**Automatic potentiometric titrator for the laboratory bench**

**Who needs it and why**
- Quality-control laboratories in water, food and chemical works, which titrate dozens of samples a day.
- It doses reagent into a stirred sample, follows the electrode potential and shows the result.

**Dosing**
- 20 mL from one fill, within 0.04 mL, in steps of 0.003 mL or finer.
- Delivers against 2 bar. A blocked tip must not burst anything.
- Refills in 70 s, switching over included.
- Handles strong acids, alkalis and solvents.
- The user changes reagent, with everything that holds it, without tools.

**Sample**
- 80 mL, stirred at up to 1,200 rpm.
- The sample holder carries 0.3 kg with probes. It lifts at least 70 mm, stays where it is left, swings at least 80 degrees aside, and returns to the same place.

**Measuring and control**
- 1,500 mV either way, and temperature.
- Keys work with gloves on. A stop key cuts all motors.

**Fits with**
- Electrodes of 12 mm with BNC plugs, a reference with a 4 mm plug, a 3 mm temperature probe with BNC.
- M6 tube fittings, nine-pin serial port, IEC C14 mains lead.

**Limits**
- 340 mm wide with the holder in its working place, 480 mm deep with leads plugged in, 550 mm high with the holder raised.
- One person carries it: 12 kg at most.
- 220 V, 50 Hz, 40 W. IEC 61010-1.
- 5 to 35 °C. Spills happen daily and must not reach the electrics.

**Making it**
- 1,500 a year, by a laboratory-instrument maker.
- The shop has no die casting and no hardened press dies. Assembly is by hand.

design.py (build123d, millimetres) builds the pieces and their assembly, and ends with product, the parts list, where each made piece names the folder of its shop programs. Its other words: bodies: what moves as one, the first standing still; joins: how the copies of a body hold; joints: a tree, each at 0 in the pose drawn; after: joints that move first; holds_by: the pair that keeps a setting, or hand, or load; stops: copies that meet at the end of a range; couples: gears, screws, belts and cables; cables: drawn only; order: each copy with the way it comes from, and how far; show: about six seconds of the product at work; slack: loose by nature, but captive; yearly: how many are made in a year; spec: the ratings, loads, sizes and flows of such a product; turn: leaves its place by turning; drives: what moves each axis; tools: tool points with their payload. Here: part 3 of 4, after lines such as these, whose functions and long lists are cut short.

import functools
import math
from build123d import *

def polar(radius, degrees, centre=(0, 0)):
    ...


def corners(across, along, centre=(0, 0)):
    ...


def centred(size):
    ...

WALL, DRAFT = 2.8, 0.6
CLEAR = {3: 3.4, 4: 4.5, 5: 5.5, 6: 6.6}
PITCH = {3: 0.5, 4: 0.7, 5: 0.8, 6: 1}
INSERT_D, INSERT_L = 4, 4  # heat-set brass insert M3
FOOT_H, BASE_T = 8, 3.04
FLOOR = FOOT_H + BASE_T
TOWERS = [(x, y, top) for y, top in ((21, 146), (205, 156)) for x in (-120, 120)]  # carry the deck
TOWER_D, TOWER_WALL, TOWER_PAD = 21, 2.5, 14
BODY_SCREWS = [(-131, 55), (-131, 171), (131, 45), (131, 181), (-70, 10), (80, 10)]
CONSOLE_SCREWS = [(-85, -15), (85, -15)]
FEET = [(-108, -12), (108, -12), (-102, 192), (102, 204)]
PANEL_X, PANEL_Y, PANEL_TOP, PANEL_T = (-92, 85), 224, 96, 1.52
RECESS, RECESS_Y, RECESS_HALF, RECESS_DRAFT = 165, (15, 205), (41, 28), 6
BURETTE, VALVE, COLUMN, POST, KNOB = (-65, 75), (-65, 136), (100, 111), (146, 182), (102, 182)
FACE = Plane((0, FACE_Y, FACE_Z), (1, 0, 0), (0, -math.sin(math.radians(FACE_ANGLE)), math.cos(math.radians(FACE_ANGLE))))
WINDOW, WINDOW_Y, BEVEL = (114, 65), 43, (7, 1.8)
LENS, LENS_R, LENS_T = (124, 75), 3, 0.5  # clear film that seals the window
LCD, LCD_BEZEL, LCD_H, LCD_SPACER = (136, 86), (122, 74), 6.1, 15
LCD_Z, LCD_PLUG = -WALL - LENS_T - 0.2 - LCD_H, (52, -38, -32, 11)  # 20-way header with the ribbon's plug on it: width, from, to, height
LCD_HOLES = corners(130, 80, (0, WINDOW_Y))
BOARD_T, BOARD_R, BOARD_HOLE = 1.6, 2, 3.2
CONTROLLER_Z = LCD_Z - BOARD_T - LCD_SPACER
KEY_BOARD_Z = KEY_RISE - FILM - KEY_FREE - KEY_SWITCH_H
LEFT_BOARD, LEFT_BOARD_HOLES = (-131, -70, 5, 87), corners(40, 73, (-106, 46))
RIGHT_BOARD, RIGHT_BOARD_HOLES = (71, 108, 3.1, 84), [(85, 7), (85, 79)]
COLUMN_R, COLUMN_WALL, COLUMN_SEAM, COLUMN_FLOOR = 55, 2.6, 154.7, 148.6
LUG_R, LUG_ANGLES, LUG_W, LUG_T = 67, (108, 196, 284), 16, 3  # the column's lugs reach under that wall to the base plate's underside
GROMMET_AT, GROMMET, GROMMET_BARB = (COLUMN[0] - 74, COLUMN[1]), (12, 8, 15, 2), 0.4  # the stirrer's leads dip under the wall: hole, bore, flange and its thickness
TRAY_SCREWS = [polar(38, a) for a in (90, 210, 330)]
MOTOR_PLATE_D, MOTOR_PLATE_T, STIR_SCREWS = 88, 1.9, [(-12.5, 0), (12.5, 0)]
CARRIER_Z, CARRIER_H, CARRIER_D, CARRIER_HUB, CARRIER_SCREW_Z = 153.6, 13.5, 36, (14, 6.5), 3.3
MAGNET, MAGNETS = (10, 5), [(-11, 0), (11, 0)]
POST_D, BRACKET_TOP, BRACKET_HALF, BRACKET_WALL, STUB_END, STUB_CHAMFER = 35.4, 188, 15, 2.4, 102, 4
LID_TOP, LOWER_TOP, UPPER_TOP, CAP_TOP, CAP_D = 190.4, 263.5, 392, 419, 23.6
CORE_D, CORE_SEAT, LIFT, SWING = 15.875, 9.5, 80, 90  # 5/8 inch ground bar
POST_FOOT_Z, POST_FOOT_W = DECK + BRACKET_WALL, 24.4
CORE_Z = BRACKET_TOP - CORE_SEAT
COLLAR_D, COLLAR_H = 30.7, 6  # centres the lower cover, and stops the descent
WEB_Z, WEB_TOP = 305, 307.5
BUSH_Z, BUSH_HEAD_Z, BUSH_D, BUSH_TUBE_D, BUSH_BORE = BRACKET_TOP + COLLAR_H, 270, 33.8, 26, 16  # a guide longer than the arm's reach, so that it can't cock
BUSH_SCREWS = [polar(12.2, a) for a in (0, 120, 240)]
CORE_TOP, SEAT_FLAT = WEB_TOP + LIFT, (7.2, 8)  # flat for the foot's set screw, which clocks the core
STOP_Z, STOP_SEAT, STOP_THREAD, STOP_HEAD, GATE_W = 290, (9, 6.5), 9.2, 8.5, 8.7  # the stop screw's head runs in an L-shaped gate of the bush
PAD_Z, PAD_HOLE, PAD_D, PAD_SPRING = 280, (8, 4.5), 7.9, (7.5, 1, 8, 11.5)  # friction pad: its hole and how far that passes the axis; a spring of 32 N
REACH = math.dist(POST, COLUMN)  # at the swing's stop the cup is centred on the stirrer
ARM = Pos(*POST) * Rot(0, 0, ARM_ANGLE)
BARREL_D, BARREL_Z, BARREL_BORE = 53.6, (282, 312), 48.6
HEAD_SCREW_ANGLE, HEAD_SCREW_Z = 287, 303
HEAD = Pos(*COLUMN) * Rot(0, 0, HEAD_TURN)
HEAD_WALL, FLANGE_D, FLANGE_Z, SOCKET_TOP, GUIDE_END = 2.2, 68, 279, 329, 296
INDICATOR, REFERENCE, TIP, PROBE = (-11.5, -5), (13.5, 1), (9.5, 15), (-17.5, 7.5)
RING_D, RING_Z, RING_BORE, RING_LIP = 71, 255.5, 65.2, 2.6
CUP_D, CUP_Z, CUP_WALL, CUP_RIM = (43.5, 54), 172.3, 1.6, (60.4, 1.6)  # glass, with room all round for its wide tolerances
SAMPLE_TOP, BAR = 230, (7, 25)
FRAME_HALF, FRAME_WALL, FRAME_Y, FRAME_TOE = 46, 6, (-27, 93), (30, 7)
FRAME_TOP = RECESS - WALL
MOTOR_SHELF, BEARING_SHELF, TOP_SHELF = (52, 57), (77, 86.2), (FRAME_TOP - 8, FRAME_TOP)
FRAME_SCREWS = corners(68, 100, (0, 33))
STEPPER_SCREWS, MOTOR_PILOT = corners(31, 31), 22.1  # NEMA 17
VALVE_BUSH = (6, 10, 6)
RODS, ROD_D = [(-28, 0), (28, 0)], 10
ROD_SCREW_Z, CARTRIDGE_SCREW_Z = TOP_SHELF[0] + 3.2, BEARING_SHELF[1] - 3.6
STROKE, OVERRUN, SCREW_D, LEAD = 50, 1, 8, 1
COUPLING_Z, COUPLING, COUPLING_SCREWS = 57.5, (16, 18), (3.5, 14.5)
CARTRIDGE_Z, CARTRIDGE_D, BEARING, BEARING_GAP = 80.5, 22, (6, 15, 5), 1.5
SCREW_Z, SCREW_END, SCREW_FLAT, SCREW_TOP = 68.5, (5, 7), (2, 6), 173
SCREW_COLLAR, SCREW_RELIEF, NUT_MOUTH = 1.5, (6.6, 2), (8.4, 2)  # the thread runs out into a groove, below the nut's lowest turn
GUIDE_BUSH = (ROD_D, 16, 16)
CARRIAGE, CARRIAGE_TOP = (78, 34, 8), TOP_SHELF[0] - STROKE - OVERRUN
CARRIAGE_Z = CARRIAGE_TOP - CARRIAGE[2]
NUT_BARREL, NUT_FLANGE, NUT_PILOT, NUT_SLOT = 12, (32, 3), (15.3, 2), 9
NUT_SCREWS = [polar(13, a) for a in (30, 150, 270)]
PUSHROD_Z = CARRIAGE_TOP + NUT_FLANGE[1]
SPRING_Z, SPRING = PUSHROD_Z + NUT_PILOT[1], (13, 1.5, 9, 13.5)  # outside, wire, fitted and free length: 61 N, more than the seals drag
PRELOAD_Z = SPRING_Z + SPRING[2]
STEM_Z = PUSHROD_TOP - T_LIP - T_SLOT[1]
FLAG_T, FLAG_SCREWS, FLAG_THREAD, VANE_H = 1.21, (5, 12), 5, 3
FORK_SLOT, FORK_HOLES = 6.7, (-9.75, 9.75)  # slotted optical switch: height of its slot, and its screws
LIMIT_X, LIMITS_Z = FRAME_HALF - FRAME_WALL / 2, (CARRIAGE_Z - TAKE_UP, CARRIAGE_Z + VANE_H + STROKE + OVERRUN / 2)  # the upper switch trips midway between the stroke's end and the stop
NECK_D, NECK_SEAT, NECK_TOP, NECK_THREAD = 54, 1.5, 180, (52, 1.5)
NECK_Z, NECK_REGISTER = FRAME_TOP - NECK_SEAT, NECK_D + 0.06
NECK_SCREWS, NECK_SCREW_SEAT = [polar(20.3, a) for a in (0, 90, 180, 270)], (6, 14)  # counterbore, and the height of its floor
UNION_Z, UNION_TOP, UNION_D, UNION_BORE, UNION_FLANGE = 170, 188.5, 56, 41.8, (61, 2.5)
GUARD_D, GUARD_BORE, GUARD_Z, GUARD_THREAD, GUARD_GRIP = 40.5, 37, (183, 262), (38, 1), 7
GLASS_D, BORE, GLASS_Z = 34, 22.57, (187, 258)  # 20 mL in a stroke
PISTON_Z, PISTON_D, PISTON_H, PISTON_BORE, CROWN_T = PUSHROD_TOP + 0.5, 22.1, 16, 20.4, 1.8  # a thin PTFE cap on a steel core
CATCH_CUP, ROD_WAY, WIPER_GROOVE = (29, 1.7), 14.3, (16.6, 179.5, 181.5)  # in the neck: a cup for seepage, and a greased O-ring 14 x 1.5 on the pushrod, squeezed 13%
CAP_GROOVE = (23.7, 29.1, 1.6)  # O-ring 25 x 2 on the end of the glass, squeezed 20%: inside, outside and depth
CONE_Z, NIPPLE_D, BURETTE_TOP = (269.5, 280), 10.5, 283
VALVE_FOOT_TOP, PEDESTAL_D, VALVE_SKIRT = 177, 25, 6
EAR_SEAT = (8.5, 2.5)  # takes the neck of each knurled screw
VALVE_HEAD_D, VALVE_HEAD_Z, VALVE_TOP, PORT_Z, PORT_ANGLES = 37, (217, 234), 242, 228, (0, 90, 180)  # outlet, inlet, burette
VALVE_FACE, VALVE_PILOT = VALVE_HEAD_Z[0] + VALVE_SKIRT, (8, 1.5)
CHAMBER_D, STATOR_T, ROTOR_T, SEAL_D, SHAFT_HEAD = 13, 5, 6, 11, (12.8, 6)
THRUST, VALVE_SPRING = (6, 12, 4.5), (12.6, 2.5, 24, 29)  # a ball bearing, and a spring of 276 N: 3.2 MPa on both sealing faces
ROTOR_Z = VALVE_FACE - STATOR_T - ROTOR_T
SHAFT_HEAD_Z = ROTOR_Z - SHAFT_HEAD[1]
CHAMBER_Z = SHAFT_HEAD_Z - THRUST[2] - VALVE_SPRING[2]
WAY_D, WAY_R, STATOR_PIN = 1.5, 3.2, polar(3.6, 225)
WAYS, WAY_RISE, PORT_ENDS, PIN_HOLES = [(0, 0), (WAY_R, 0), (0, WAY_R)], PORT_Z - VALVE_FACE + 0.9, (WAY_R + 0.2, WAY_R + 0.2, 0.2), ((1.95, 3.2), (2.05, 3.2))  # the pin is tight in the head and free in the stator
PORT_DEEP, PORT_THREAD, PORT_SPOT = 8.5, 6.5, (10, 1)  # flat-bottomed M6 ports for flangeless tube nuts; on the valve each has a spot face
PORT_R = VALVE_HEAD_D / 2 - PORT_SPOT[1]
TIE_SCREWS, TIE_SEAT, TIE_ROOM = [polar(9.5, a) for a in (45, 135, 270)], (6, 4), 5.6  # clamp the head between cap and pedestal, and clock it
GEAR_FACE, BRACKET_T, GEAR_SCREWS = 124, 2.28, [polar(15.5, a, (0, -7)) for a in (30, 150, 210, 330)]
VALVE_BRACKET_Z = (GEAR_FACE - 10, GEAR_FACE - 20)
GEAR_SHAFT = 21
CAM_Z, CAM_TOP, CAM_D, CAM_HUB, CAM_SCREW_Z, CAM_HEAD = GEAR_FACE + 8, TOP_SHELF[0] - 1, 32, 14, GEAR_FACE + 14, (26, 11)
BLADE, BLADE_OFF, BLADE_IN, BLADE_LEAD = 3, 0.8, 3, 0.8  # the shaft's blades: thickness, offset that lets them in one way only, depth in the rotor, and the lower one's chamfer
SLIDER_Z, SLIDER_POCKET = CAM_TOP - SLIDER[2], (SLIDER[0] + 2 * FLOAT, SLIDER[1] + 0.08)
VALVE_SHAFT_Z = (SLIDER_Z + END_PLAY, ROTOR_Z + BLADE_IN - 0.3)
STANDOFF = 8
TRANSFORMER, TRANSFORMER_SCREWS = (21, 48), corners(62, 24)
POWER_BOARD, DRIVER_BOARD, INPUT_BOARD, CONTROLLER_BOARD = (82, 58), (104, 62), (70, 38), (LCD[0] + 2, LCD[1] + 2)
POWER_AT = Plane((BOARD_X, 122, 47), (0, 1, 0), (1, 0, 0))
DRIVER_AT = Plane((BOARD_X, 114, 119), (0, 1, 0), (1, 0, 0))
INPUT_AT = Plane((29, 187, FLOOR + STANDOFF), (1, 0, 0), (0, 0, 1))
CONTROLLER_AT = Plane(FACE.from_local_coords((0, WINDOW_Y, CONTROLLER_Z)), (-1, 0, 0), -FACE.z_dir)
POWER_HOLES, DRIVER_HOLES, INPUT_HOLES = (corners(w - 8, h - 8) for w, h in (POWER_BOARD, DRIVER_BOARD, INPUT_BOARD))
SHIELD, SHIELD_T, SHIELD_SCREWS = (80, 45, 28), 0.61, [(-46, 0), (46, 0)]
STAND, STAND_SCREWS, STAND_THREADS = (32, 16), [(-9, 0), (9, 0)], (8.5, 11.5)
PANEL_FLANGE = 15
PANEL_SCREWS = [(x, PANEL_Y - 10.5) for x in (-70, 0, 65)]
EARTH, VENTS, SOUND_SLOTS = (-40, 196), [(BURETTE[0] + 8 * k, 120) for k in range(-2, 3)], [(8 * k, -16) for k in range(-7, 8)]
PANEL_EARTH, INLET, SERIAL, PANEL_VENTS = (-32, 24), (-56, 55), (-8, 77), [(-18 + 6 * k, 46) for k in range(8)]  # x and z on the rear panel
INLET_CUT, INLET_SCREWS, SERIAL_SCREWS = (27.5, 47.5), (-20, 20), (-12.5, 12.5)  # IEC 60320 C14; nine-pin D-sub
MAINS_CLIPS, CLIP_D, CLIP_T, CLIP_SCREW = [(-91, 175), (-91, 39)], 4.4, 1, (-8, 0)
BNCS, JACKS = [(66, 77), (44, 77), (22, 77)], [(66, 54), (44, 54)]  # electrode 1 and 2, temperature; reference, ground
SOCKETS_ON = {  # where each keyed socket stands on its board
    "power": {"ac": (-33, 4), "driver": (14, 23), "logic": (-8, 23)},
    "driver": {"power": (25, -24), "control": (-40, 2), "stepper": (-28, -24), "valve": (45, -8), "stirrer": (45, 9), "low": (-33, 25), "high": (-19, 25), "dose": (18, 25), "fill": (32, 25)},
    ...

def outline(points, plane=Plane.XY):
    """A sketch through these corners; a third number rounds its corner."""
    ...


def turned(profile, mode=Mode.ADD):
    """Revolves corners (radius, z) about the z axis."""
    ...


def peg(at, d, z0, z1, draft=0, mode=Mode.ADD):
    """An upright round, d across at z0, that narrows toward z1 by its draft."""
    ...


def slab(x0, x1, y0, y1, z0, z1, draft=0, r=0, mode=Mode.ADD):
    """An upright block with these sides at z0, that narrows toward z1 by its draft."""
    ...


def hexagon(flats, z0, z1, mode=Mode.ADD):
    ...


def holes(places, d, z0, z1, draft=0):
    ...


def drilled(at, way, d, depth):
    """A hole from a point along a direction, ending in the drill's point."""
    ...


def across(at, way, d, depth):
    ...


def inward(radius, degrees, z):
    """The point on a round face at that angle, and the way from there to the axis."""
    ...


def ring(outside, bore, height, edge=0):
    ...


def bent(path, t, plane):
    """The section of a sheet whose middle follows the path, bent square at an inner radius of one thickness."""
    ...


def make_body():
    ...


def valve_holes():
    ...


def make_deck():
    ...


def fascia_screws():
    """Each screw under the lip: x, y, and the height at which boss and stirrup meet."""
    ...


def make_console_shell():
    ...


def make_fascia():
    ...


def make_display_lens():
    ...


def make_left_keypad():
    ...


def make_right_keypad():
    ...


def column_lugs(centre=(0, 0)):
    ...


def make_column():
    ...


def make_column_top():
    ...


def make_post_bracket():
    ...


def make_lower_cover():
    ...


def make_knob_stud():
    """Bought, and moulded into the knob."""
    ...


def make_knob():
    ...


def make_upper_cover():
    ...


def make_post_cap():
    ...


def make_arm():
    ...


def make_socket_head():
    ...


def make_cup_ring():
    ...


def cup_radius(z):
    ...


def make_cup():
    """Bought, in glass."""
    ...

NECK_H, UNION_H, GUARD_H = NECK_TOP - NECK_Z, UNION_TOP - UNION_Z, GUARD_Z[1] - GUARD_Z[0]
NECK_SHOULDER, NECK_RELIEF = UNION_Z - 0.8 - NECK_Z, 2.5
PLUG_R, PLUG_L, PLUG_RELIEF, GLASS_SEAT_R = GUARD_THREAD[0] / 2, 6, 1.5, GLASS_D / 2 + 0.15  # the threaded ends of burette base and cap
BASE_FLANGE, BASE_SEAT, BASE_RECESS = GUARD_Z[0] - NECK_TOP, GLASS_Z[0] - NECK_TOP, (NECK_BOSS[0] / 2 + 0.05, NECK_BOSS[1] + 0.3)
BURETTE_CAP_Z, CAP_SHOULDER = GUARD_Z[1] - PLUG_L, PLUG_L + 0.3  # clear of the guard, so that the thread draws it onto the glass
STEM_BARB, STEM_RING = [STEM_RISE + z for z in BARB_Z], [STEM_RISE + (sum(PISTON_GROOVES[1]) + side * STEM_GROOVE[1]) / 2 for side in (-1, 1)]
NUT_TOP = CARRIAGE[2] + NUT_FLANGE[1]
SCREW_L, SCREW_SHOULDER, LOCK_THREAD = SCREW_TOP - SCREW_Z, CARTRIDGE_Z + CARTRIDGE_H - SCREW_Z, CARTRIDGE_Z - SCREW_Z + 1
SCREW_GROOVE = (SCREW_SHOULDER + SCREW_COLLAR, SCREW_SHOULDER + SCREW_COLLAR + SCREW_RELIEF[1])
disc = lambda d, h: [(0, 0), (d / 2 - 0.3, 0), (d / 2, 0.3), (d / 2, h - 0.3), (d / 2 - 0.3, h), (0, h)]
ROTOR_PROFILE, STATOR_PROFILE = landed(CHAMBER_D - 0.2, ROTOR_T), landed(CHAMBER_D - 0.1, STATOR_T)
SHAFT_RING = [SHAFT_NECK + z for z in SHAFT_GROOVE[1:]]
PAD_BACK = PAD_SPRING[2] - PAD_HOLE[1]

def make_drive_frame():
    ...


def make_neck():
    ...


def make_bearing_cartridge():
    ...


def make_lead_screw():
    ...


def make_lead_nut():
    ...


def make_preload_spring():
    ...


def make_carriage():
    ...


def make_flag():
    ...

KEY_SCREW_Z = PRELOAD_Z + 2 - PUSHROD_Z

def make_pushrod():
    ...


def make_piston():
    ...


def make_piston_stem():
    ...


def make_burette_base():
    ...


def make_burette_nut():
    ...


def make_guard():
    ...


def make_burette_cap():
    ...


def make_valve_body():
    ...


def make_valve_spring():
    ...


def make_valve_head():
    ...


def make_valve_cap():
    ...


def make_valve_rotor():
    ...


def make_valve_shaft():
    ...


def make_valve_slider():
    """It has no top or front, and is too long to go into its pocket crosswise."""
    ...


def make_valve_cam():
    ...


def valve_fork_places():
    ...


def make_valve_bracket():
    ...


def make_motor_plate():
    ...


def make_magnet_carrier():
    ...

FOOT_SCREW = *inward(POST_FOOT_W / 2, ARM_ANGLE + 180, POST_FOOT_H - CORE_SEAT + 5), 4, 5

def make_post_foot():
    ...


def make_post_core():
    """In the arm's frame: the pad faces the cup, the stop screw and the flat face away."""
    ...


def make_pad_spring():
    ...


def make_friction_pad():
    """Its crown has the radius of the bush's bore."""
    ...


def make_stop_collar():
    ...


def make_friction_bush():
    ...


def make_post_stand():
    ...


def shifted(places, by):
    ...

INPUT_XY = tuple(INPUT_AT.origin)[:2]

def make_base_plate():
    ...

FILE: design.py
def make_rear_panel():
    t, (x0, x1), y, front = PANEL_T, PANEL_X, PANEL_Y - PANEL_T / 2, PANEL_Y - PANEL_FLANGE
    with BuildPart() as panel:
        extrude(bent([(x0 + t / 2, front), (x0 + t / 2, y), (x1 - t / 2, y), (x1 - t / 2, front)], t, Plane.XY.offset(FLOOR)), PANEL_TOP - FLOOR, dir=(0, 0, 1))
        slab(x0 + 8, x1 - 8, y - t, y + t, FLOOR, FLOOR + 5, mode=Mode.SUBTRACT)
        extrude(bent([(front, FLOOR + t / 2), (y, FLOOR + t / 2), (y, FLOOR + 8)], t, Plane.YZ.offset(x0 + 10)), x1 - x0 - 20, dir=(1, 0, 0))
        holes(PANEL_SCREWS, CLEAR[3], FLOOR, FLOOR + t)
        with BuildSketch(Plane.XZ.offset(-PANEL_Y)):
            with Locations(INLET):
                RectangleRounded(*INLET_CUT, 2)
            with Locations(SERIAL):
                RectangleRounded(19, 11, 2)
            for places, d in ((BNCS, 9.7), (JACKS, 8.2), (socket_screws(), CLEAR[3]), ([PANEL_EARTH], 4)):
                with Locations(*places):
                    Circle(d / 2)
            with Locations(*PANEL_VENTS):
                SlotOverall(30, 3, rotation=90)
        extrude(amount=t, mode=Mode.SUBTRACT)
    return panel.part


def socket_screws():
    return [(at[0] + x, at[1]) for at, offsets in ((INLET, INLET_SCREWS), (SERIAL, SERIAL_SCREWS)) for x in offsets]


def make_shield():
    t, (long, wide, high) = SHIELD_T, SHIELD
    x, top, end = long / 2 - t / 2, high - t / 2, SHIELD_SCREWS[1][0] + 5
    with BuildPart() as shield:
        extrude(bent([(-end, t / 2), (-x, t / 2), (-x, top), (x, top), (x, t / 2), (end, t / 2)], t, Plane.XZ), wide / 2 - 2.5, both=True)
        for side in (-1, 1):
            slab(*sorted((side * (x - 2), side * 60)), -wide, -8, 0, 4, mode=Mode.SUBTRACT)
        extrude(bent([(-15, top), (t / 2 - wide / 2, top), (t / 2 - wide / 2, 4)], t, Plane.YZ), x - 2.5, both=True)
        holes(SHIELD_SCREWS, CLEAR[3], 0, t)
    return shield.part


def board(x0, x1, y0, y1, places):
    with BuildPart() as laminate:
        slab(x0, x1, y0, y1, 0, BOARD_T, r=BOARD_R)
        holes(places, BOARD_HOLE, 0, BOARD_T)
    return laminate.part


CONTROLLER_HOLES = shifted(LCD_HOLES, (0, -WINDOW_Y))


def make_power_board():
    return board(*centred(POWER_BOARD), POWER_HOLES)


def make_driver_board():
    return board(*centred(DRIVER_BOARD), DRIVER_HOLES)


def make_input_board():
    return board(*centred(INPUT_BOARD), INPUT_HOLES)


def make_controller_board():
    return board(*centred(CONTROLLER_BOARD), CONTROLLER_HOLES)


def make_left_key_board():
    return board(*LEFT_BOARD, LEFT_BOARD_HOLES)


def make_right_key_board():
    return board(*RIGHT_BOARD, RIGHT_BOARD_HOLES)


# ======== Bought parts


def lathed(profile):
    with BuildPart() as part:
        turned(profile)
    return part.part


@functools.cache
def make_screw(head, d, length):
    """Pan (ISO 7045), cap (ISO 4762), countersunk (ISO 10642), set (ISO 4026) and thread-forming screws."""
    r = d / 2
    shank = [(0, -length), (r - 0.12 * d, -length), (r, 0.12 * d - length)]
    wide, high = {2.9: (2.75, 2.4), 3: (2.8, 2.4), 3.5: (3.3, 2.9), 4: (4, 3.1), 5: (4.75, 3.7), 6: (6, 4.6)}[d]
    with BuildPart() as screw:
        if head in ("pan", "forming"):
            tip = [(0, -length), (0.1 * d, -length), (r, 0.8 * d - length)] if head == "forming" else shank
            turned([*tip, (r, 0), (wide, 0), (wide, high, 0.5 * high), (0, high)])
            for a, b in ((0.45 * d, 0.11 * d), (0.11 * d, 0.45 * d)):
                slab(-a, a, -b, b, high, 0.35 * high, mode=Mode.SUBTRACT)
        else:
            top, key = {"cap": (d, 0.8 * d), "countersunk": (0, 0.65 * d), "set": (0, r)}[head]
            crown = {"cap": [(r, 0), (0.75 * d + 0.5, 0), (0.75 * d + 0.5, d, 0.1 * d)], "countersunk": [(r, -0.62 * d), (1.12 * d, 0)], "set": [(r, 0)]}[head]
            turned([*shank, *crown, (0, top)])
            hexagon(key, top - 0.5 * d, top, Mode.SUBTRACT)
    return screw.part


def make_nut(d, flats, high):
    with BuildPart() as nut:
        hexagon(flats, 0, high)
        holes([(0, 0)], d, 0, high)
    return nut.part


def make_standoff():
    with BuildPart() as standoff:
        hexagon(5.5, 0, STANDOFF)
        peg((0, 0), 3, 0, -4)
        holes([(0, 0)], 3, 2, STANDOFF)
    return standoff.part


def make_stepper():
    with BuildPart() as motor:
        for z0, z1, cut in ((-8, 0, 4.5), (-31, -8, 6), (-40, -31, 4.5)):
            a = 21.15
            extrude(outline([(a, cut - a), (a, a - cut), (a - cut, a), (cut - a, a), (-a, a - cut), (-a, cut - a), (cut - a, -a), (a - cut, -a)], Plane.XY.offset(z0)), z1 - z0)
        peg((0, 0), 22, 0, 2)
        slab(-8, 8, 20, 28, -38, -31)  # six-way keyed socket
        holes([(0, 0)], 5.1, -30, 2)
        holes(STEPPER_SCREWS, 3, -4.5, 0)
    return motor.part


def d_shaft(d, z0, z1, flat, flat_from, side=1):
    with BuildPart() as shaft:
        peg((0, 0), d, z0, z1)
        slab(-d, d, *sorted((side * (flat - d / 2), side * d)), flat_from, z1, mode=Mode.SUBTRACT)
    return shaft.part


def make_coupling():
    with BuildPart() as coupling:
        turned([(2.5, 0), (8, 0), (8, 7), (6.5, 7), (6.5, 8), (8, 8), (8, 10), (6.5, 10), (6.5, 11), (8, 11), (8, COUPLING[1]), (2.5, COUPLING[1])])
        for z in COUPLING_SCREWS:
            across(*inward(8, 270, z), 3, 8)
    return coupling.part


def make_gear_motor():
    with BuildPart() as motor:
        peg((0, -7), 37, 0, -26.5)
        peg((0, -7), 34.5, -26.5, -57.3)
        peg((0, -7), 10, -57.3, -59.8)
        for x in (-11, 11):
            slab(x - 0.25, x + 0.25, -8.5, -5.5, -63.3, -57.3)
        peg((0, 0), 12, 0, 6)
        holes([(0, 0)], 6.06, -6, 6)
        holes([polar(15.5, 30 + 60 * k, (0, -7)) for k in range(6)], 3, -3, 0)
    return motor.part


def make_stirrer_motor():
    with BuildPart() as motor:
        turned([(0, -54), (6, -54), (6, -50), (18, -50), (18, 0, 1.5), (6.5, 0), (6.5, 3.5), (1.62, 3.5), (1.62, -40), (0, -40)])
        for x in (-13, 13):
            slab(x - 0.25, x + 0.25, -2, 2, -57, -50)
        holes(STIR_SCREWS, 3, -4, 0)
    return motor.part


def make_optical_switch():
    with BuildPart() as fork:
        slab(-8, 14, -3.2, 3.2, 0, 2 * FORK_SLOT)
        slab(-3.2, 3.2, -13, 13, 0, 2.5, r=3)
        slab(-16, -8, -2.5, 2.5, 2, 11.4)  # keyed three-way plug
        slab(5, 14, -4, 4, FORK_SLOT - 2.5, FORK_SLOT + 2.5, mode=Mode.SUBTRACT)
        holes([(0, y) for y in FORK_HOLES], 3.2, 0, 2.5)
    return fork.part


def make_transformer_core():
    with BuildPart() as core:
        slab(-38, 38, -18, 18, 0, 65)
        for x0, x1 in ((-25.4, -12.7), (12.7, 25.4)):
            slab(x0, x1, -18, 18, 13.5, 51.5, mode=Mode.SUBTRACT)
        holes(TRANSFORMER_SCREWS, 4, 0, 7)
    return core.part


TRANSFORMER_TAGS = [(x, y) for y in (-27, 27) for x in (-10, 10)]


def make_transformer_winding():
    with BuildPart() as winding:
        slab(-25, 25, -31, 31, 13.5, 51.5, r=10)
        slab(-12.7, 12.7, -18, 18, 13.5, 51.5, mode=Mode.SUBTRACT)
        for at in TRANSFORMER_TAGS:
            peg(at, 5, 51.5, 58)  # sleeved tags
    return winding.part


def make_display_frame():
    with BuildPart() as lcd:
        slab(*centred(LCD), -BOARD_T, 0)
        slab(*centred(LCD_BEZEL), 0, LCD_H)
        slab(*centred((WINDOW[0] + 1, WINDOW[1] + 1)), 1, LCD_H, mode=Mode.SUBTRACT)
        slab(-LCD_PLUG[0] / 2, LCD_PLUG[0] / 2, *LCD_PLUG[1:3], -BOARD_T - LCD_PLUG[3], -BOARD_T)
        holes(CONTROLLER_HOLES, 3.2, -BOARD_T, 0)
    return lcd.part


def make_display_glass():
    with BuildPart() as glass:
        slab(*centred((WINDOW[0] + 1, WINDOW[1] + 1)), 1, LCD_H - 0.2)
    return glass.part


def make_inlet():
    with BuildPart() as inlet:
        extrude(outline([(-15.5, -25.7, 2), (15.5, -25.7, 2), (26, 0, 4), (15.5, 25.7, 2), (-15.5, 25.7, 2), (-26, 0, 4)]), 3)
        slab(*centred((INLET_CUT[0] - 0.4, INLET_CUT[1] - 0.4)), -24, 0, r=2.3)
        extrude(outline([(-12.3, -21.8), (12.3, -21.8), (12.3, -10.2), (7.3, -5.2), (-7.3, -5.2), (-12.3, -10.2)], Plane.XY.offset(3)), -16.5, mode=Mode.SUBTRACT)
        for x, y in ((-7, -15.5), (7, -15.5), (0, -11.5)):
            slab(x - 1, x + 1, y - 2, y + 2, -14, 1.5)
        for x, y in ((-7, -15.5), (7, -15.5), (0, -11.5), *corners(8, 7, (0, 14))):
            slab(x - 0.4, x + 0.4, y - 2.4, y + 2.4, -32, -24)
        slab(-9.6, 9.6, 7.5, 20.5, -6, 3, mode=Mode.SUBTRACT)
        slab(-12, 12, -3.7, 4.3, 2.4, 3, mode=Mode.SUBTRACT)  # fuse drawer
        with Locations(*[(x, 0, 3) for x in INLET_SCREWS]):
            CounterSinkHole(CLEAR[3] / 2, 3.4, 3, 90)
    return inlet.part


def make_rocker():
    with BuildPart() as rocker:
        extrude(outline([(-9, 6.5), (0, 3.8), (9, 3.8), (9, -6), (-9, -6)], Plane.XZ.offset(-14)), 6.3, both=True)
    return rocker.part


def make_serial_socket():
    with BuildPart() as socket:
        slab(-15.5, 15.5, -6.2, 6.2, 0, 1, r=1)
        extrude(outline([(-8.2, 4, 2), (-7, -4, 2), (7, -4, 2), (8.2, 4, 2)], Plane.XY.offset(1)), 6)
        slab(-9.3, 9.3, -5.3, 5.3, -8, 0, r=2.2)
        holes([(2.77 * k / 2, 1.42 if k % 2 == 0 else -1.42) for k in range(-4, 5)], 1.1, 2, 7)
        holes([(x, 0) for x in SERIAL_SCREWS], 3.1, 0, 1)
    return socket.part


def make_bnc_socket():
    with BuildPart() as socket:
        turned([(0, -16), (1, -16), (1, -10), (4.75, -10), (4.75, 0), (6.3, 0), (6.3, 2), (4.8, 2), (4.8, 13), (4.15, 13), (4.15, 5), (0, 5)])
        for side in (-1, 1):
            add(Solid.make_cylinder(1, 1.2, Plane((side * 4.4, 0, 9), z_dir=(side, 0, 0))))
    return socket.part


def make_bnc_plug():
    with BuildPart() as plug:
        turned([(4.85, 5.5), (7.2, 5.5), (7.2, 19), (4.5, 21), (3.2, 32), (0, 32), (0, 13), (4.85, 13)])
        peg((0, 0), 11.4, 8, 10.1, mode=Mode.SUBTRACT)
        slab(-1.3, 1.3, -5.7, 5.7, 5.5, 8, mode=Mode.SUBTRACT)
    return plug.part


def make_ring_terminal():
    with BuildPart() as terminal:
        peg((0, 0), 8, 0, 0.8)
        slab(0, 8, -2, 2, 0, 0.8)
        add(Solid.make_cylinder(2.2, 9, Plane((7, 0, 2.2), z_dir=(1, 0, 0))))
        holes([(0, 0)], 4.3, 0, 0.8)
    return terminal.part


def make_cable_clip():
    r = CLIP_D / 2 + CLIP_T
    with BuildPart() as clip:
        add(Solid.make_cylinder(r, 8, Plane((0, -4, r), z_dir=(0, 1, 0))))
        slab(CLIP_SCREW[0] - 4, 0, -4, 4, 0, 2 * CLIP_T)
        across((0, -4, r), (0, 1, 0), CLIP_D, 8)
        holes([CLIP_SCREW], CLEAR[3], 0, 2 * CLIP_T)
    return clip.part


def make_valve_stator():
    with BuildPart() as stator:
        turned(STATOR_PROFILE)
        holes(WAYS, WAY_D + 0.1, 0, STATOR_T)
        drilled((*STATOR_PIN, STATOR_T), (0, 0, -1), *PIN_HOLES[1])
    return stator.part


def make_grommet():
    (hole, bore, flange), lip = (d / 2 for d in GROMMET[:3]), GROMMET[3]
    with BuildPart() as grommet:
        turned([(bore, -lip, 0.4), (hole - GROMMET_BARB, -lip), (hole + GROMMET_BARB, -0.1), (hole - 0.05, -0.1), (hole - 0.05, BASE_T), (flange, BASE_T), (flange, BASE_T + lip, 0.8), (bore, BASE_T + lip, 0.4)])
    return grommet.part


FITTING_HEAD, FITTING_L, TUBE_BORE = (5, 13.5), 14.5, 1.2
FITTING_NOSE = [(TUBE_BORE / 2, -PORT_DEEP), (2.5, -PORT_DEEP), (2.5, 2.5 - PORT_DEEP), (3, 2.5 - PORT_DEEP)]  # the ferrule's flat face, and the thread


def make_tube_fitting():
    with BuildPart() as fitting:
        turned([*FITTING_NOSE, (3, FITTING_L - 0.5), (2.5, FITTING_L), (TUBE_BORE / 2, FITTING_L)])
        hexagon(7, *FITTING_HEAD)
        holes([(0, 0)], TUBE_BORE, *FITTING_HEAD)
    return fitting.part


def make_burette_fitting():
    r, top = NIPPLE_D / 2, BURETTE_TOP - CONE_Z[1]
    with BuildPart() as fitting:
        turned([*FITTING_NOSE, (3, 0.3), (r, 0.3), (r, top, 0.5), (TUBE_BORE / 2, top)])
    return fitting.part


IN_CUP = {"indicator": (INDICATOR, 12, 187.5), "reference": (REFERENCE, 12, 196), "tip": (TIP, 3, 200), "probe": (PROBE, 3, 200)}  # place, diameter, lower end


def make_stir_bar():
    with BuildPart() as bar:
        with BuildSketch():
            SlotOverall(BAR[1], BAR[0])
            split(bisect_by=Plane.XZ)
        revolve(axis=Axis.X)
    return bar.part


def make_sample():
    floor, r = CUP_Z + CUP_WALL, lambda z: cup_radius(z) - CUP_WALL - 0.1
    with BuildPart() as sample:
        turned([(BAR[1] / 2 + 0.5, floor), (r(floor), floor, 1.6), (r(SAMPLE_TOP), SAMPLE_TOP), (0, SAMPLE_TOP), (0, floor + BAR[0] + 0.3), (BAR[1] / 2 + 0.5, floor + BAR[0] + 0.3)])
        for at, d, end in IN_CUP.values():
            holes([at], d + 0.3, end - 0.2, SAMPLE_TOP)
    return sample.part


# ======== Assembly


def aim(at, way):
    """Places a piece with its z axis along way."""
    return Plane(at, z_dir=way).location


def upright(places, z):
    return [Pos(p[0], p[1], z) for p in places]


def hanging(places, z):
    return [Pos(p[0], p[1], z) * Rot(180, 0, 0) for p in places]


def radial(radius, angle, z):
    return aim((*polar(radius, angle), z), (*polar(1, angle), 0))


def on_panel(at, out=0):
    return Plane((at[0], PANEL_Y + out, at[1]), (-1, 0, 0), (0, 1, 0)).location


AT_BURETTE, AT_VALVE, AT_COLUMN, AT_POST, AT_FACE = Pos(*BURETTE), Pos(*VALVE), Pos(*COLUMN), Pos(*POST), FACE.location
LIMIT_PLACES = [AT_BURETTE * Plane((LIMIT_X, FRAME_Y[0], z), (-1, 0, 0), (0, -1, 0)).location for z in LIMITS_Z]
FORK_PLACES = [AT_VALVE * Pos(0, 0, GEAR_FACE) * place for place in valve_fork_places()]
SCREWED_BOARDS = ((POWER_AT, POWER_HOLES), (DRIVER_AT, DRIVER_HOLES), (INPUT_AT, INPUT_HOLES))
FITTING_PLACES, BURETTE_PORT = [AT_VALVE * radial(PORT_R, a, PORT_Z) for a in PORT_ANGLES], AT_BURETTE * Pos(0, 0, CONE_Z[1])
BEARINGS_Z = (CARTRIDGE_Z, CARTRIDGE_Z + BEARING[2] + BEARING_GAP)
EARTH_PLACES = [Pos(*EARTH, FLOOR) * Rot(0, 0, 180), on_panel(PANEL_EARTH, -PANEL_T) * Rot(180, 0, 0)]
BAR_Z = CUP_Z + CUP_WALL + BAR[0] / 2

if __name__ == "__main__":
    bnc_socket, bnc_plug, standoff, fork, clip, lug, nut = make_bnc_socket(), make_bnc_plug(), make_standoff(), make_optical_switch(), make_cable_clip(), make_ring_terminal(), make_nut(3, 5.5, 2.4)
    insert = lathed(ring(INSERT_D, 3, -INSERT_L))
    foot = lathed([(1.65, 0), (7.5, 0), (6.25, -FOOT_H, 1), (3.4, -FOOT_H), (3.4, -2), (1.65, -2)])
    jack = lathed([(0, -20), (1.2, -20), (1.2, -14), (4, -14), (4, 0), (5.5, 0), (5.5, 2.5), (2, 2.5), (2, -12), (0, -12)])
    assembly = Compound(children=[
        Pos(0, 0, FOOT_H) * make_base_plate(),  # Base plate-1
        *[place * foot for place in upright(FEET, FOOT_H)],  # Foot
        *[place * make_screw("pan", 3, 5) for place in hanging(FEET, FOOT_H - 2)],  # Foot screw
        *[place * Pos(0, 0, -t) * lathed([(0, 0), (2, 0), (2, 9.5), (1.55, 10), (0, 10)]) for place, t in zip(EARTH_PLACES, (BASE_T, PANEL_T))],  # Earth stud
        *[place * lug for place in EARTH_PLACES],  # Earth terminal
        *[place * Pos(0, 0, 0.8) * lathed(ring(8, 4.3, 0.5)) for place in EARTH_PLACES],  # Earth lock washer
        *[place * Pos(0, 0, 1.3) * make_nut(4, 7, 3.2) for place in EARTH_PLACES],  # Earth nut
        *[place * clip for place in upright(MAINS_CLIPS, FLOOR)],  # Cable clip
        *[place * make_screw("pan", 3, 5) for place in upright(shifted(MAINS_CLIPS, CLIP_SCREW), FLOOR + 2 * CLIP_T)],  # Clip screw
        Location() * make_body(),  # Body-1
        *[place * make_screw("forming", 3.5, 13) for place in hanging(BODY_SCREWS, FOOT_H)],  # Body screw
        Location() * make_deck(),  # Deck-1
        *[Pos(x, y, top - TOWER_WALL) * Rot(180, 0, 0) * make_screw("forming", 3.5, 13) for x, y, top in TOWERS],  # Deck screw
        Location() * make_console_shell(),  # Console shell-1
        *[place * make_screw("forming", 3.5, 13) for place in hanging(CONSOLE_SCREWS, FOOT_H)],  # Console screw
        AT_FACE * make_fascia(),  # Fascia-1
        *[Pos(x, y, top - 2.4) * Rot(180, 0, 0) * make_screw("pan", 3, 8) for x, y, top in fascia_screws()],  # Fascia screw
        *[Pos(*at) * Rot(180, 0, 0) * insert for at in fascia_screws()],  # Fascia insert
        AT_FACE * Pos(0, WINDOW_Y, -WALL - LENS_T) * make_display_lens(),  # Display lens-1
        AT_FACE * make_left_keypad(),  # Left keypad-1
        AT_FACE * make_right_keypad(),  # Right keypad-1
        AT_FACE * Pos(0, 0, KEY_BOARD_Z - BOARD_T) * make_left_key_board(),  # Left key board-1
        AT_FACE * Pos(0, 0, KEY_BOARD_Z - BOARD_T) * make_right_key_board(),  # Right key board-1
        *[AT_FACE * place * make_screw("forming", 2.9, 8) for place in hanging(LEFT_BOARD_HOLES + RIGHT_BOARD_HOLES, KEY_BOARD_Z - BOARD_T)],  # Key board screw
        AT_FACE * Pos(0, WINDOW_Y, LCD_Z) * make_display_frame(),  # Display frame-1
        AT_FACE * Pos(0, WINDOW_Y, LCD_Z) * make_display_glass(),  # Display glass-1
        *[AT_FACE * place * lathed(ring(6, 3.2, LCD_SPACER)) for place in upright(LCD_HOLES, CONTROLLER_Z)],  # Spacer
        CONTROLLER_AT.location * make_controller_board(),  # Controller board-1
        *[AT_FACE * place * make_screw("forming", 2.9, 25) for place in hanging(LCD_HOLES, CONTROLLER_Z - BOARD_T)],  # Display screw
        AT_COLUMN * make_column(),  # Column-1
        *[place * make_screw("pan", 3, 6) for place in hanging(column_lugs(COLUMN), FOOT_H - LUG_T)],  # Column screw
        Pos(*GROMMET_AT, FOOT_H) * make_grommet(),  # Grommet-1
        AT_COLUMN * make_column_top(),  # Column top-1
        *[AT_COLUMN * place * make_screw("forming", 2.9, 13) for place in hanging(TRAY_SCREWS, COLUMN_FLOOR - COLUMN_WALL)],  # Column top screw
        AT_COLUMN * Pos(0, 0, COLUMN_FLOOR) * make_motor_plate(),  # Motor plate-1
        AT_COLUMN * Pos(0, 0, COLUMN_FLOOR) * make_stirrer_motor(),  # Stirrer motor-1
        AT_COLUMN * Pos(0, 0, COLUMN_FLOOR) * d_shaft(3.17, -40, 16, 2.8, 5),  # Stirrer motor shaft-1
        *[AT_COLUMN * place * make_screw("pan", 3, 5) for place in upright(STIR_SCREWS, COLUMN_FLOOR + MOTOR_PLATE_T)],  # Stirrer motor screw
        AT_COLUMN * Pos(0, 0, CARRIER_Z) * make_magnet_carrier(),  # Magnet carrier-1
        AT_COLUMN * radial(2.8 - 3.17 / 2 + 5, 90, CARRIER_Z + CARRIER_SCREW_Z) * make_screw("set", 3, 5),  # Carrier set screw-1
        *[AT_COLUMN * place * lathed(disc(*MAGNET)) for place in upright(MAGNETS, CARRIER_Z + CARRIER_H - MAGNET[1])],  # Magnet
        AT_BURETTE * make_drive_frame(),  # Drive frame-1
        *[AT_BURETTE * place * make_screw("pan", 4, 10) for place in hanging(FRAME_SCREWS, FOOT_H)],  # Frame screw
        AT_BURETTE * Pos(0, 0, MOTOR_SHELF[0]) * make_stepper(),  # Stepper-1
        AT_BURETTE * Pos(0, 0, MOTOR_SHELF[0]) * d_shaft(5, -30, 14, 4.5, 4, -1),  # Stepper shaft-1
        *[AT_BURETTE * place * make_screw("cap", 3, 8) for place in upright(STEPPER_SCREWS, MOTOR_SHELF[1])],  # Stepper screw
        AT_BURETTE * Pos(0, 0, COUPLING_Z) * make_coupling(),  # Coupling-1
        *[AT_BURETTE * radial(7, 270, COUPLING_Z + z) * make_screw("set", 3, 5) for z in COUPLING_SCREWS],  # Coupling screw
        AT_BURETTE * Pos(0, 0, CARTRIDGE_Z) * make_bearing_cartridge(),  # Bearing cartridge-1
        AT_BURETTE * radial(CARTRIDGE_D / 2 - 0.02 + 12, 270, CARTRIDGE_SCREW_Z) * make_screw("set", 4, 12),  # Cartridge set screw-1
        *[AT_BURETTE * Pos(0, 0, z) * lathed(ring(BEARING[1], 9.1, BEARING[2])) for z in BEARINGS_Z],  # Bearing outer ring
        *[AT_BURETTE * Pos(0, 0, z) * lathed(ring(8.9, BEARING[0], BEARING[2])) for z in BEARINGS_Z],  # Bearing inner ring
        AT_BURETTE * Pos(0, 0, SCREW_Z) * make_lead_screw(),  # Lead screw-1
        AT_BURETTE * Pos(0, 0, CARTRIDGE_Z - 3.5) * make_nut(6, 10, 3),  # Lock nut-1
        AT_BURETTE * Pos(0, 0, CARTRIDGE_Z - 0.5) * lathed(ring(8.8, 6.05, 0.5)),  # Bearing shim-1
        AT_BURETTE * Pos(0, 0, CARTRIDGE_Z + BEARING[2]) * lathed(ring(8.8, 6.05, BEARING_GAP)),  # Bearing spacer-1
        *[AT_BURETTE * place * lathed(disc(ROD_D - 0.01, NECK_Z - BEARING_SHELF[0])) for place in upright(RODS, BEARING_SHELF[0])],  # Guide rod
        *[AT_BURETTE * radial(RODS[1][0] + ROD_D / 2 + 12, a, ROD_SCREW_Z) * make_screw("set", 4, 12) for a in (180, 0)],  # Rod set screw
        AT_BURETTE * Pos(0, 0, CARRIAGE_Z) * make_carriage(),  # Carriage-1
        *[AT_BURETTE * place * lathed(ring(GUIDE_BUSH[1] + 0.04, ROD_D + 0.03, GUIDE_BUSH[2], 0.4)) for place in upright(RODS, CARRIAGE_TOP - GUIDE_BUSH[2])],  # Guide bush
        AT_BURETTE * Pos(0, 0, CARRIAGE_Z) * make_flag(),  # Flag-1
        *[AT_BURETTE * aim((x, -CARRIAGE[1] / 2 - FLAG_T, CARRIAGE_Z + CARRIAGE[2] / 2), (0, -1, 0)) * make_screw("pan", 3, 5) for x in FLAG_SCREWS],  # Flag screw
        AT_BURETTE * Pos(0, 0, CARRIAGE_Z) * make_lead_nut(),  # Lead nut-1
        AT_BURETTE * Pos(0, 0, SPRING_Z) * make_preload_spring(),  # Preload spring-1
        AT_BURETTE * Pos(0, 0, PRELOAD_Z) * make_nut(SCREW_D, 13, 4),  # Preload nut-1
        AT_BURETTE * Pos(0, 0, PUSHROD_Z) * make_pushrod(),  # Pushrod-1
        AT_BURETTE * radial(6.5 + 4, 210, PUSHROD_Z + KEY_SCREW_Z) * make_screw("set", 3, 4),  # Key screw-1
        *[AT_BURETTE * place * make_screw("cap", 3, 12) for place in upright(NUT_SCREWS, PUSHROD_Z + 3)],  # Pushrod screw
        AT_BURETTE * Pos(0, 0, NECK_Z) * make_neck(),  # Neck-1
        *[AT_BURETTE * place * make_screw("cap", 3, 20) for place in upright(NECK_SCREWS, NECK_Z + NECK_SCREW_SEAT[1])],  # Neck screw
        *[place * fork for place in LIMIT_PLACES],  # Limit switch
        *[place * Pos(0, y, 2.5) * make_screw("pan", 3, 8) for place in LIMIT_PLACES for y in FORK_HOLES],  # Limit switch screw
        AT_BURETTE * Pos(0, 0, STEM_Z) * make_piston_stem(),  # Piston stem-1
        AT_BURETTE * Pos(0, 0, PISTON_Z) * make_piston(),  # Piston-1
        AT_BURETTE * Pos(0, 0, STEM_Z + sum(STEM_RING) / 2) * Torus(9.5, 1),  # Piston ring-1
        AT_BURETTE * Pos(0, 0, NECK_TOP) * make_burette_base(),  # Burette base-1
        AT_BURETTE * Pos(0, 0, sum(WIPER_GROOVE[1:]) / 2) * Torus(7.75, 0.75),  # Wiper ring-1
        AT_BURETTE * Pos(0, 0, GLASS_Z[1] + CAP_GROOVE[2] / 2) * Torus(13.5, 1),  # Cap seal-1
        AT_BURETTE * Pos(0, 0, GLASS_Z[0]) * lathed(ring(GLASS_D, BORE, GLASS_Z[1] - GLASS_Z[0], 0.5)),  # Glass cylinder-1
        AT_BURETTE * Pos(0, 0, GUARD_Z[0]) * make_guard(),  # Guard-1
        AT_BURETTE * Pos(0, 0, BURETTE_CAP_Z) * make_burette_cap(),  # Burette cap-1
        BURETTE_PORT * make_burette_fitting(),  # Burette fitting-1
        AT_BURETTE * Pos(0, 0, UNION_Z) * make_burette_nut(),  # Burette nut-1
        AT_VALVE * Pos(0, 0, GEAR_FACE) * make_valve_bracket(),  # Valve bracket-1
        *[AT_BURETTE * aim((side * LIMIT_X, FRAME_Y[1] + BRACKET_T, z), (0, 1, 0)) * make_screw("pan", 3, 8) for side in (-1, 1) for z in VALVE_BRACKET_Z],  # Valve bracket screw
        AT_VALVE * Pos(0, 0, GEAR_FACE) * make_gear_motor(),  # Valve motor-1
        AT_VALVE * Pos(0, 0, GEAR_FACE) * d_shaft(6, -6, GEAR_SHAFT, 5.5, 9),  # Valve motor shaft-1
        *[AT_VALVE * place * make_screw("pan", 3, 5) for place in upright(GEAR_SCREWS, GEAR_FACE + BRACKET_T)],  # Valve motor screw
        AT_VALVE * Pos(0, 0, CAM_Z) * make_valve_cam(),  # Valve cam-1
        AT_VALVE * radial(2.5 + 5, 90, CAM_SCREW_Z) * make_screw("set", 3, 5),  # Cam set screw-1
        AT_VALVE * Pos(BLADE_OFF, 0, SLIDER_Z) * make_valve_slider(),  # Valve slider-1
        *[place * fork for place in FORK_PLACES],  # Valve switch
        *[place * Pos(0, y, 2.5) * make_screw("pan", 3, 8) for place in FORK_PLACES for y in FORK_HOLES],  # Valve switch screw
        *[place * Pos(0, y, -BRACKET_T - 2.4) * nut for place in FORK_PLACES for y in FORK_HOLES],  # Valve switch nut
        AT_VALVE * Pos(0, 0, FRAME_TOP - VALVE_BUSH[2]) * lathed(ring(VALVE_BUSH[1] + 0.04, VALVE_BUSH[0] + 0.02, VALVE_BUSH[2], 0.3)),  # Valve bush-1
        AT_VALVE * Pos(0, 0, VALVE_SHAFT_Z[0]) * make_valve_shaft(),  # Valve shaft-1
        AT_VALVE * Pos(0, 0, RECESS) * make_valve_body(),  # Valve body-1
        *[place * lathed([(0, -20), (1.5, -20), (2, -19.5), (2, 0), (4, 0), (4, 6), (8, 6), (8, 9.5, 0.5), (0, 9.5)]) for place in upright(valve_holes(), VALVE_FOOT_TOP - EAR_SEAT[1])],  # Valve screw
        AT_VALVE * Pos(0, 0, CHAMBER_Z) * make_valve_spring(),  # Valve spring-1
        AT_VALVE * Pos(0, 0, SHAFT_HEAD_Z - THRUST[2]) * lathed(ring(THRUST[1], THRUST[0] + 0.2, THRUST[2] - 1.3)),  # Thrust bearing-1
        AT_VALVE * Pos(0, 0, SHAFT_HEAD_Z - 1.3) * lathed(ring(THRUST[1] - 0.2, THRUST[0], 1.3)),  # Thrust bearing ring-1

        AT_VALVE * Pos(0, 0, VALVE_SHAFT_Z[0] + sum(SHAFT_RING) / 2) * Torus(5.75, 0.75),  # Shaft seal-1
        AT_VALVE * Pos(0, 0, ROTOR_Z) * make_valve_rotor(),  # Valve rotor-1
        AT_VALVE * Pos(0, 0, VALVE_FACE - STATOR_T) * make_valve_stator(),  # Valve stator-1
        AT_VALVE * Pos(*STATOR_PIN, VALVE_FACE - 3) * lathed(disc(2, 6)),  # Stator pin-1
        AT_VALVE * Pos(0, 0, VALVE_HEAD_Z[0]) * make_valve_head(),  # Valve head-1
        AT_VALVE * Pos(0, 0, VALVE_HEAD_Z[1]) * make_valve_cap(),  # Valve cap-1
        *[AT_VALVE * place * insert for place in hanging(TIE_SCREWS, VALVE_HEAD_Z[1])],  # Valve insert
        *[AT_VALVE * place * make_screw("cap", 3, 70) for place in hanging(TIE_SCREWS, RECESS + TIE_SEAT[1])],  # Valve head screw
        *[place * make_tube_fitting() for place in FITTING_PLACES],  # Tube fitting
        Pos(*TRANSFORMER, FLOOR) * make_transformer_core(),  # Transformer core-1
        Pos(*TRANSFORMER, FLOOR) * make_transformer_winding(),  # Transformer winding-1
        *[place * make_screw("pan", 4, 8) for place in hanging(shifted(TRANSFORMER_SCREWS, TRANSFORMER), FOOT_H)],  # Transformer screw
        *[plane.location * place * standoff for plane, places in SCREWED_BOARDS for place in upright(places, -STANDOFF)],  # Standoff
        POWER_AT.location * make_power_board(),  # Power board-1
        DRIVER_AT.location * make_driver_board(),  # Driver board-1
        INPUT_AT.location * make_input_board(),  # Input board-1
        *[plane.location * place * make_screw("pan", 3, 6) for plane, places in SCREWED_BOARDS for place in upright(places, BOARD_T)],  # Board screw
        Pos(*INPUT_XY, FLOOR) * make_shield(),  # Shield-1
        *[place * make_screw("pan", 3, 4) for place in upright(shifted(SHIELD_SCREWS, INPUT_XY), FLOOR + SHIELD_T)],  # Shield screw
        Location() * make_rear_panel(),  # Rear panel-1
        *[place * make_screw("pan", 3, 5) for place in upright(PANEL_SCREWS, FLOOR + PANEL_T)],  # Panel screw
        on_panel(INLET) * make_inlet(),  # Mains inlet-1
        on_panel(INLET) * make_rocker(),  # Mains rocker-1
        on_panel(SERIAL) * make_serial_socket(),  # Serial socket-1
        *[on_panel(at, 2.96) * make_screw("countersunk", 3, 8) for at in socket_screws()[:2]],  # Inlet screw
        *[on_panel(at, -PANEL_T) * Rot(180, 0, 0) * make_screw("pan", 3, 6) for at in socket_screws()[2:]],  # Serial screw
        *[on_panel(at, out) * nut for at, out in zip(socket_screws(), [-PANEL_T - 2.4] * 2 + [1] * 2)],  # Socket nut
        *[on_panel(at) * bnc_socket for at in BNCS],  # BNC socket
        *[on_panel(at, -PANEL_T - 2.5) * make_nut(9.5, 12.7, 2.5) for at in BNCS],  # BNC nut
        *[on_panel(at) * jack for at in JACKS],  # Jack
        *[on_panel(at, -PANEL_T - 2.5) * make_nut(8, 10, 2.5) for at in JACKS],  # Jack nut
        *[on_panel(at) * bnc_plug for at in BNCS[::2]],  # BNC plug
        on_panel(JACKS[0]) * lathed([(0, -11), (1.5, -11), (2.02, -10), (2.02, 2.5), (4, 2.5), (4, 20), (2.5, 27), (0, 27)]),  # Reference plug-1
        Pos(*KNOB, FLOOR) * make_post_stand(),  # Post stand-1
        *[place * make_screw("pan", 5, 10) for place in hanging(shifted(STAND_SCREWS, KNOB), FOOT_H)],  # Stand screw
        AT_POST * make_post_bracket(),  # Post bracket-1
        AT_POST * Pos(0, 0, POST_FOOT_Z) * make_post_foot(),  # Post foot-1
        ARM * Pos(0, 0, CORE_Z) * make_post_core(),  # Post core-1
        AT_POST * Pos(0, 0, POST_FOOT_Z + 0.03) * Rot(180, 0, 0) * make_screw("countersunk", 6, 16),  # Core screw-1
        ARM * radial(SEAT_FLAT[0] + 5, 180, POST_FOOT_Z + FOOT_SCREW[0][2]) * make_screw("set", 4, 5),  # Core set screw-1
        AT_POST * make_lower_cover(),  # Lower cover-1
        Pos(*KNOB, LID_TOP) * make_knob(),  # Knob-1
        Pos(*KNOB, LID_TOP) * make_knob_stud(),  # Knob stud-1
        AT_POST * Pos(0, 0, BRACKET_TOP) * make_stop_collar(),  # Stop collar-1
        AT_POST * radial(CORE_D / 2 + 5, 90, BRACKET_TOP + COLLAR_H / 2) * make_screw("set", 3, 5),  # Collar set screw-1
        ARM * make_arm(),  # Arm-1
        ARM * Pos(0, 0, BUSH_Z) * make_friction_bush(),  # Friction bush-1
        ARM * radial(-PAD_HOLE[1], 0, PAD_Z) * make_pad_spring(),  # Pad spring-1
        ARM * radial(PAD_BACK, 0, PAD_Z) * make_friction_pad(),  # Friction pad-1
        *[ARM * place * make_screw("countersunk", 3, 10) for place in upright(BUSH_SCREWS, WEB_TOP - 0.04)],  # Bush screw
        ARM * radial(STOP_SEAT[1], 180, STOP_Z) * make_screw("cap", 5, 8),  # Stop screw-1
        ARM * make_upper_cover(),  # Upper cover-1
        ARM * make_post_cap(),  # Post cap-1
        HEAD * make_socket_head(),  # Socket head-1
        ARM * Pos(REACH, 0) * radial(BARREL_D / 2 - 0.06, HEAD_SCREW_ANGLE, HEAD_SCREW_Z) * make_screw("forming", 2.9, 9.5),  # Head screw-1
        HEAD * Pos(0, 0, RING_Z) * make_cup_ring(),  # Cup ring-1
        HEAD * Pos(0, 0, CUP_Z) * make_cup(),  # Cup-1
        HEAD * Pos(0, 0, BAR_Z) * make_stir_bar(),  # Stir bar-1
        HEAD * make_sample(),  # Sample-1
        HEAD * Pos(*INDICATOR) * lathed([(0, IN_CUP["indicator"][2]), (4.2, IN_CUP["indicator"][2], 3.5), (4.2, 203), (6, 204), (6, BARREL_Z[1]), (7.5, BARREL_Z[1]), (7.5, 348.5, 0.8), (4, 348.5), (3, 364.5, 0.6), (0, 364.5)]),  # Indicator electrode-1
        HEAD * Pos(*REFERENCE) * lathed([(0, IN_CUP["reference"][2]), (3.5, IN_CUP["reference"][2], 1), (3.5, 214), (6, 220), (6, SOCKET_TOP), (0, SOCKET_TOP)]),  # Reference electrode-1
        HEAD * Pos(*REFERENCE) * lathed([(0, SOCKET_TOP), (8, SOCKET_TOP), (8, 360, 1), (5, 360), (4.5, 368.5, 0.6), (0, 368.5)]),  # Reference cap-1
        HEAD * Pos(*TIP) * lathed([(0.4, IN_CUP["tip"][2]), (0.8, IN_CUP["tip"][2]), (1.5, IN_CUP["tip"][2] + 8), (1.5, BARREL_Z[1]), (2.25, BARREL_Z[1] + 2), (2.25, SOCKET_TOP), (3.5, SOCKET_TOP), (3.5, SOCKET_TOP + 6), (0.4, SOCKET_TOP + 6)]),  # Dosing tip-1
        HEAD * Pos(*PROBE) * lathed([(0, IN_CUP["probe"][2]), (1.5, IN_CUP["probe"][2], 1.2), (1.5, BARREL_Z[1]), (2.65, BARREL_Z[1] + 2), (2.65, SOCKET_TOP), (3.6, SOCKET_TOP), (3.6, SOCKET_TOP + 1.5), (0, SOCKET_TOP + 1.5)]),  # Temperature probe-1
    ])


# ======== Product

GREY, BLUE, WHITE = "#cbccce plastic", "#14528f plastic", "#f1f0ec plastic"
A2 = {"material": "stainless steel A2", "finish": "stainless steel"}


def made(name, material, finish, **more):
    return {name: {"folder": name.lower().replace(" ", "_"), "material": material, "finish": finish, **more}}


def bought(names, what, **more):
    return {name: {"bought": what, **more} for name in names.split(", ")}


def thread(male, d, pitch, z0, z1, at=(0, 0)):
    return {"male": male, "d": d, "pitch": pitch, "from": [*at, z0], "to": [*at, z1]}


def radial_thread(d, outside, inside, angle, z):
    return {"male": False, "d": d, "pitch": PITCH[d], "from": [*polar(outside, angle), z], "to": [*polar(inside, angle), z]}


def each(name, last, first=1):
    return [f"{name}-{k}" for k in range(first, last + 1)]


def put(copies, way=None, travel=30, **more):
    return {"put": copies.split(", ") if isinstance(copies, str) else copies, **({"from": list(way), "travel": travel} if way else {}), **more}


def point(place, *at):
    return list((place * Pos(*at)).position)


def way(place, *along):
    return list(Vector(point(place, *along)) - place.position)


def cable(d, finish, start, *through):
    """From one end to the other by way of the points between; an end is (point, the way that the cable leaves it, body)."""
    *between, end = through
    spots = [Vector(p) for p in (start[0], *between, end[0])]
    runs = [((b - a).normalized() + (c - b).normalized()).normalized() for a, b, c in zip(spots, spots[1:], spots[2:])]
    bodies = [start[2], *["frame"] * len(between), end[2]]
    return {"d": d, "finish": finish, "through": [[body, list(p), list(run)] for body, p, run in zip(bodies, spots, [Vector(start[1]), *runs, -Vector(end[1])])]}


def pair(d, finishes, starts, route, ends, apart):
    """Two cores side by side."""
    return [cable(d, finish, start, *[Vector(p) + Vector(apart) * side for p in route], end) for finish, start, end, side in zip(finishes, starts, ends, (-1, 1))]


def tag(place, at, along=(0, 0, 1), body="frame"):
    return point(place, *at), way(place, *along), body


def socket(name, which):
    return tag(BOARD_PLACES[name], (*SOCKETS_ON[name][which], BOARD_T + 6))


def key_socket(name):
    return tag(AT_FACE, (*SOCKETS_ON[name]["keys"], KEY_BOARD_Z - BOARD_T - 6), DOWN)


def behind_face(*places):
    return [point(AT_FACE, *at) for at in places]


UP, DOWN, FRONT, BACK, LEFT, RIGHT = (0, 0, 1), (0, 0, -1), (0, -1, 0), (0, 1, 0), (-1, 0, 0), (1, 0, 0)
OUT, IN = tuple(FACE.z_dir), tuple(-FACE.z_dir)
STEPPER, GEAR_MOTOR, STIR_MOTOR = "stepper motor NEMA 17, 42 x 40, D shaft 5 x 14, 1.8 deg, 0.42 N m, 1.2 A", "gear motor 37 mm, 12 V, 10 rpm, 1 N m", "brushed DC motor 545, 12 V, 1800 rpm, 0.015 N m, sleeve bearings"
THRUST_BEARING = "miniature thrust ball bearing F6-12M, 6 x 12 x 4.5, stainless"

PIECES = {
    **made("Body", "ABS V0", GREY), **made("Deck", "ABS V0", GREY), **made("Console shell", "ABS V0", GREY), **made("Fascia", "ABS V0", GREY),
    **made("Left keypad", "PETG", "#1f5480 plastic"), **made("Right keypad", "PETG", "#1f5480 plastic"), **made("Display lens", "PET", "clear"),
    **made("Column", "PP", "#07467f plastic"), **made("Column top", "PP", "#174c86 plastic"),
    **made("Post bracket", "ABS", GREY), **made("Lower cover", "ABS", GREY), **made("Upper cover", "ABS", GREY),
    **made("Arm", "PBT-GF30", GREY),  # glass-filled: a knock on the cup twists its open beam
    **made("Knob", "ABS", BLUE), **made("Post cap", "PP", BLUE),
    **made("Socket head", "PP", "#dcdddf plastic"), **made("Cup ring", "PP", "#3f6fb2 plastic"),
    **made("Base plate", "galvanised steel DX51D", "zinc steel"), **made("Rear panel", "galvanised steel DX51D", "zinc steel"),
    **made("Valve bracket", "galvanised steel DX51D", "zinc steel"), **made("Flag", "galvanised steel DX51D", "zinc steel"), **made("Shield", "galvanised steel DX51D", "zinc steel"),
    **made("Motor plate", "aluminium 5052-H32", "aluminium"), **made("Post stand", "aluminium 6063-T6", "aluminium"),
    **made("Drive frame", "aluminium 6063-T6", "aluminium"), **made("Carriage", "aluminium 6061-T6", "aluminium"), **made("Bearing cartridge", "aluminium 6061-T6", "aluminium"),
    **made("Magnet carrier", "aluminium 6061-T6", "aluminium"), **made("Stop collar", "aluminium 6061-T6", "aluminium"), **made("Post foot", "mild steel S235", "zinc steel"),
    **made("Neck", "stainless steel 303", "stainless steel", threads=[thread(True, *NECK_THREAD, NECK_SHOULDER + NECK_RELIEF, NECK_H)]),
    **made("Lead screw", "stainless steel 303", "stainless steel", threads=[thread(True, SCREW_D, LEAD, SCREW_GROOVE[1], SCREW_L), thread(True, 6, 1, SCREW_END[1], LOCK_THREAD)]),
    **made("Lead nut", "phosphor bronze", "bronze", threads=[thread(False, SCREW_D, LEAD, NUT_MOUTH[1], NUT_TOP + NUT_PILOT[1])]),
    **made("Preload spring", "spring steel", "steel"), **made("Valve spring", "stainless steel 304", "stainless steel"), **made("Pad spring", "stainless steel 304", "stainless steel"),
    **made("Post core", "stainless steel 303", "stainless steel"), **made("Friction pad", "brass C360", "brass"),
    **made("Pushrod", "stainless steel 303", "stainless steel"), **made("Piston stem", "stainless steel 303", "stainless steel"), **made("Piston", "PTFE", WHITE),
    **made("Burette base", "acetal (POM)", WHITE, threads=[thread(True, *GUARD_THREAD, BASE_FLANGE + PLUG_RELIEF, BASE_FLANGE + PLUG_L)]),
    **made("Guard", "stainless steel 304", "stainless steel", threads=[thread(False, *GUARD_THREAD, 0, GUARD_GRIP), thread(False, *GUARD_THREAD, GUARD_H, GUARD_H - GUARD_GRIP)]),
    **made("Burette cap", "PTFE", WHITE, threads=[thread(True, *GUARD_THREAD, 0, PLUG_L - PLUG_RELIEF)]),
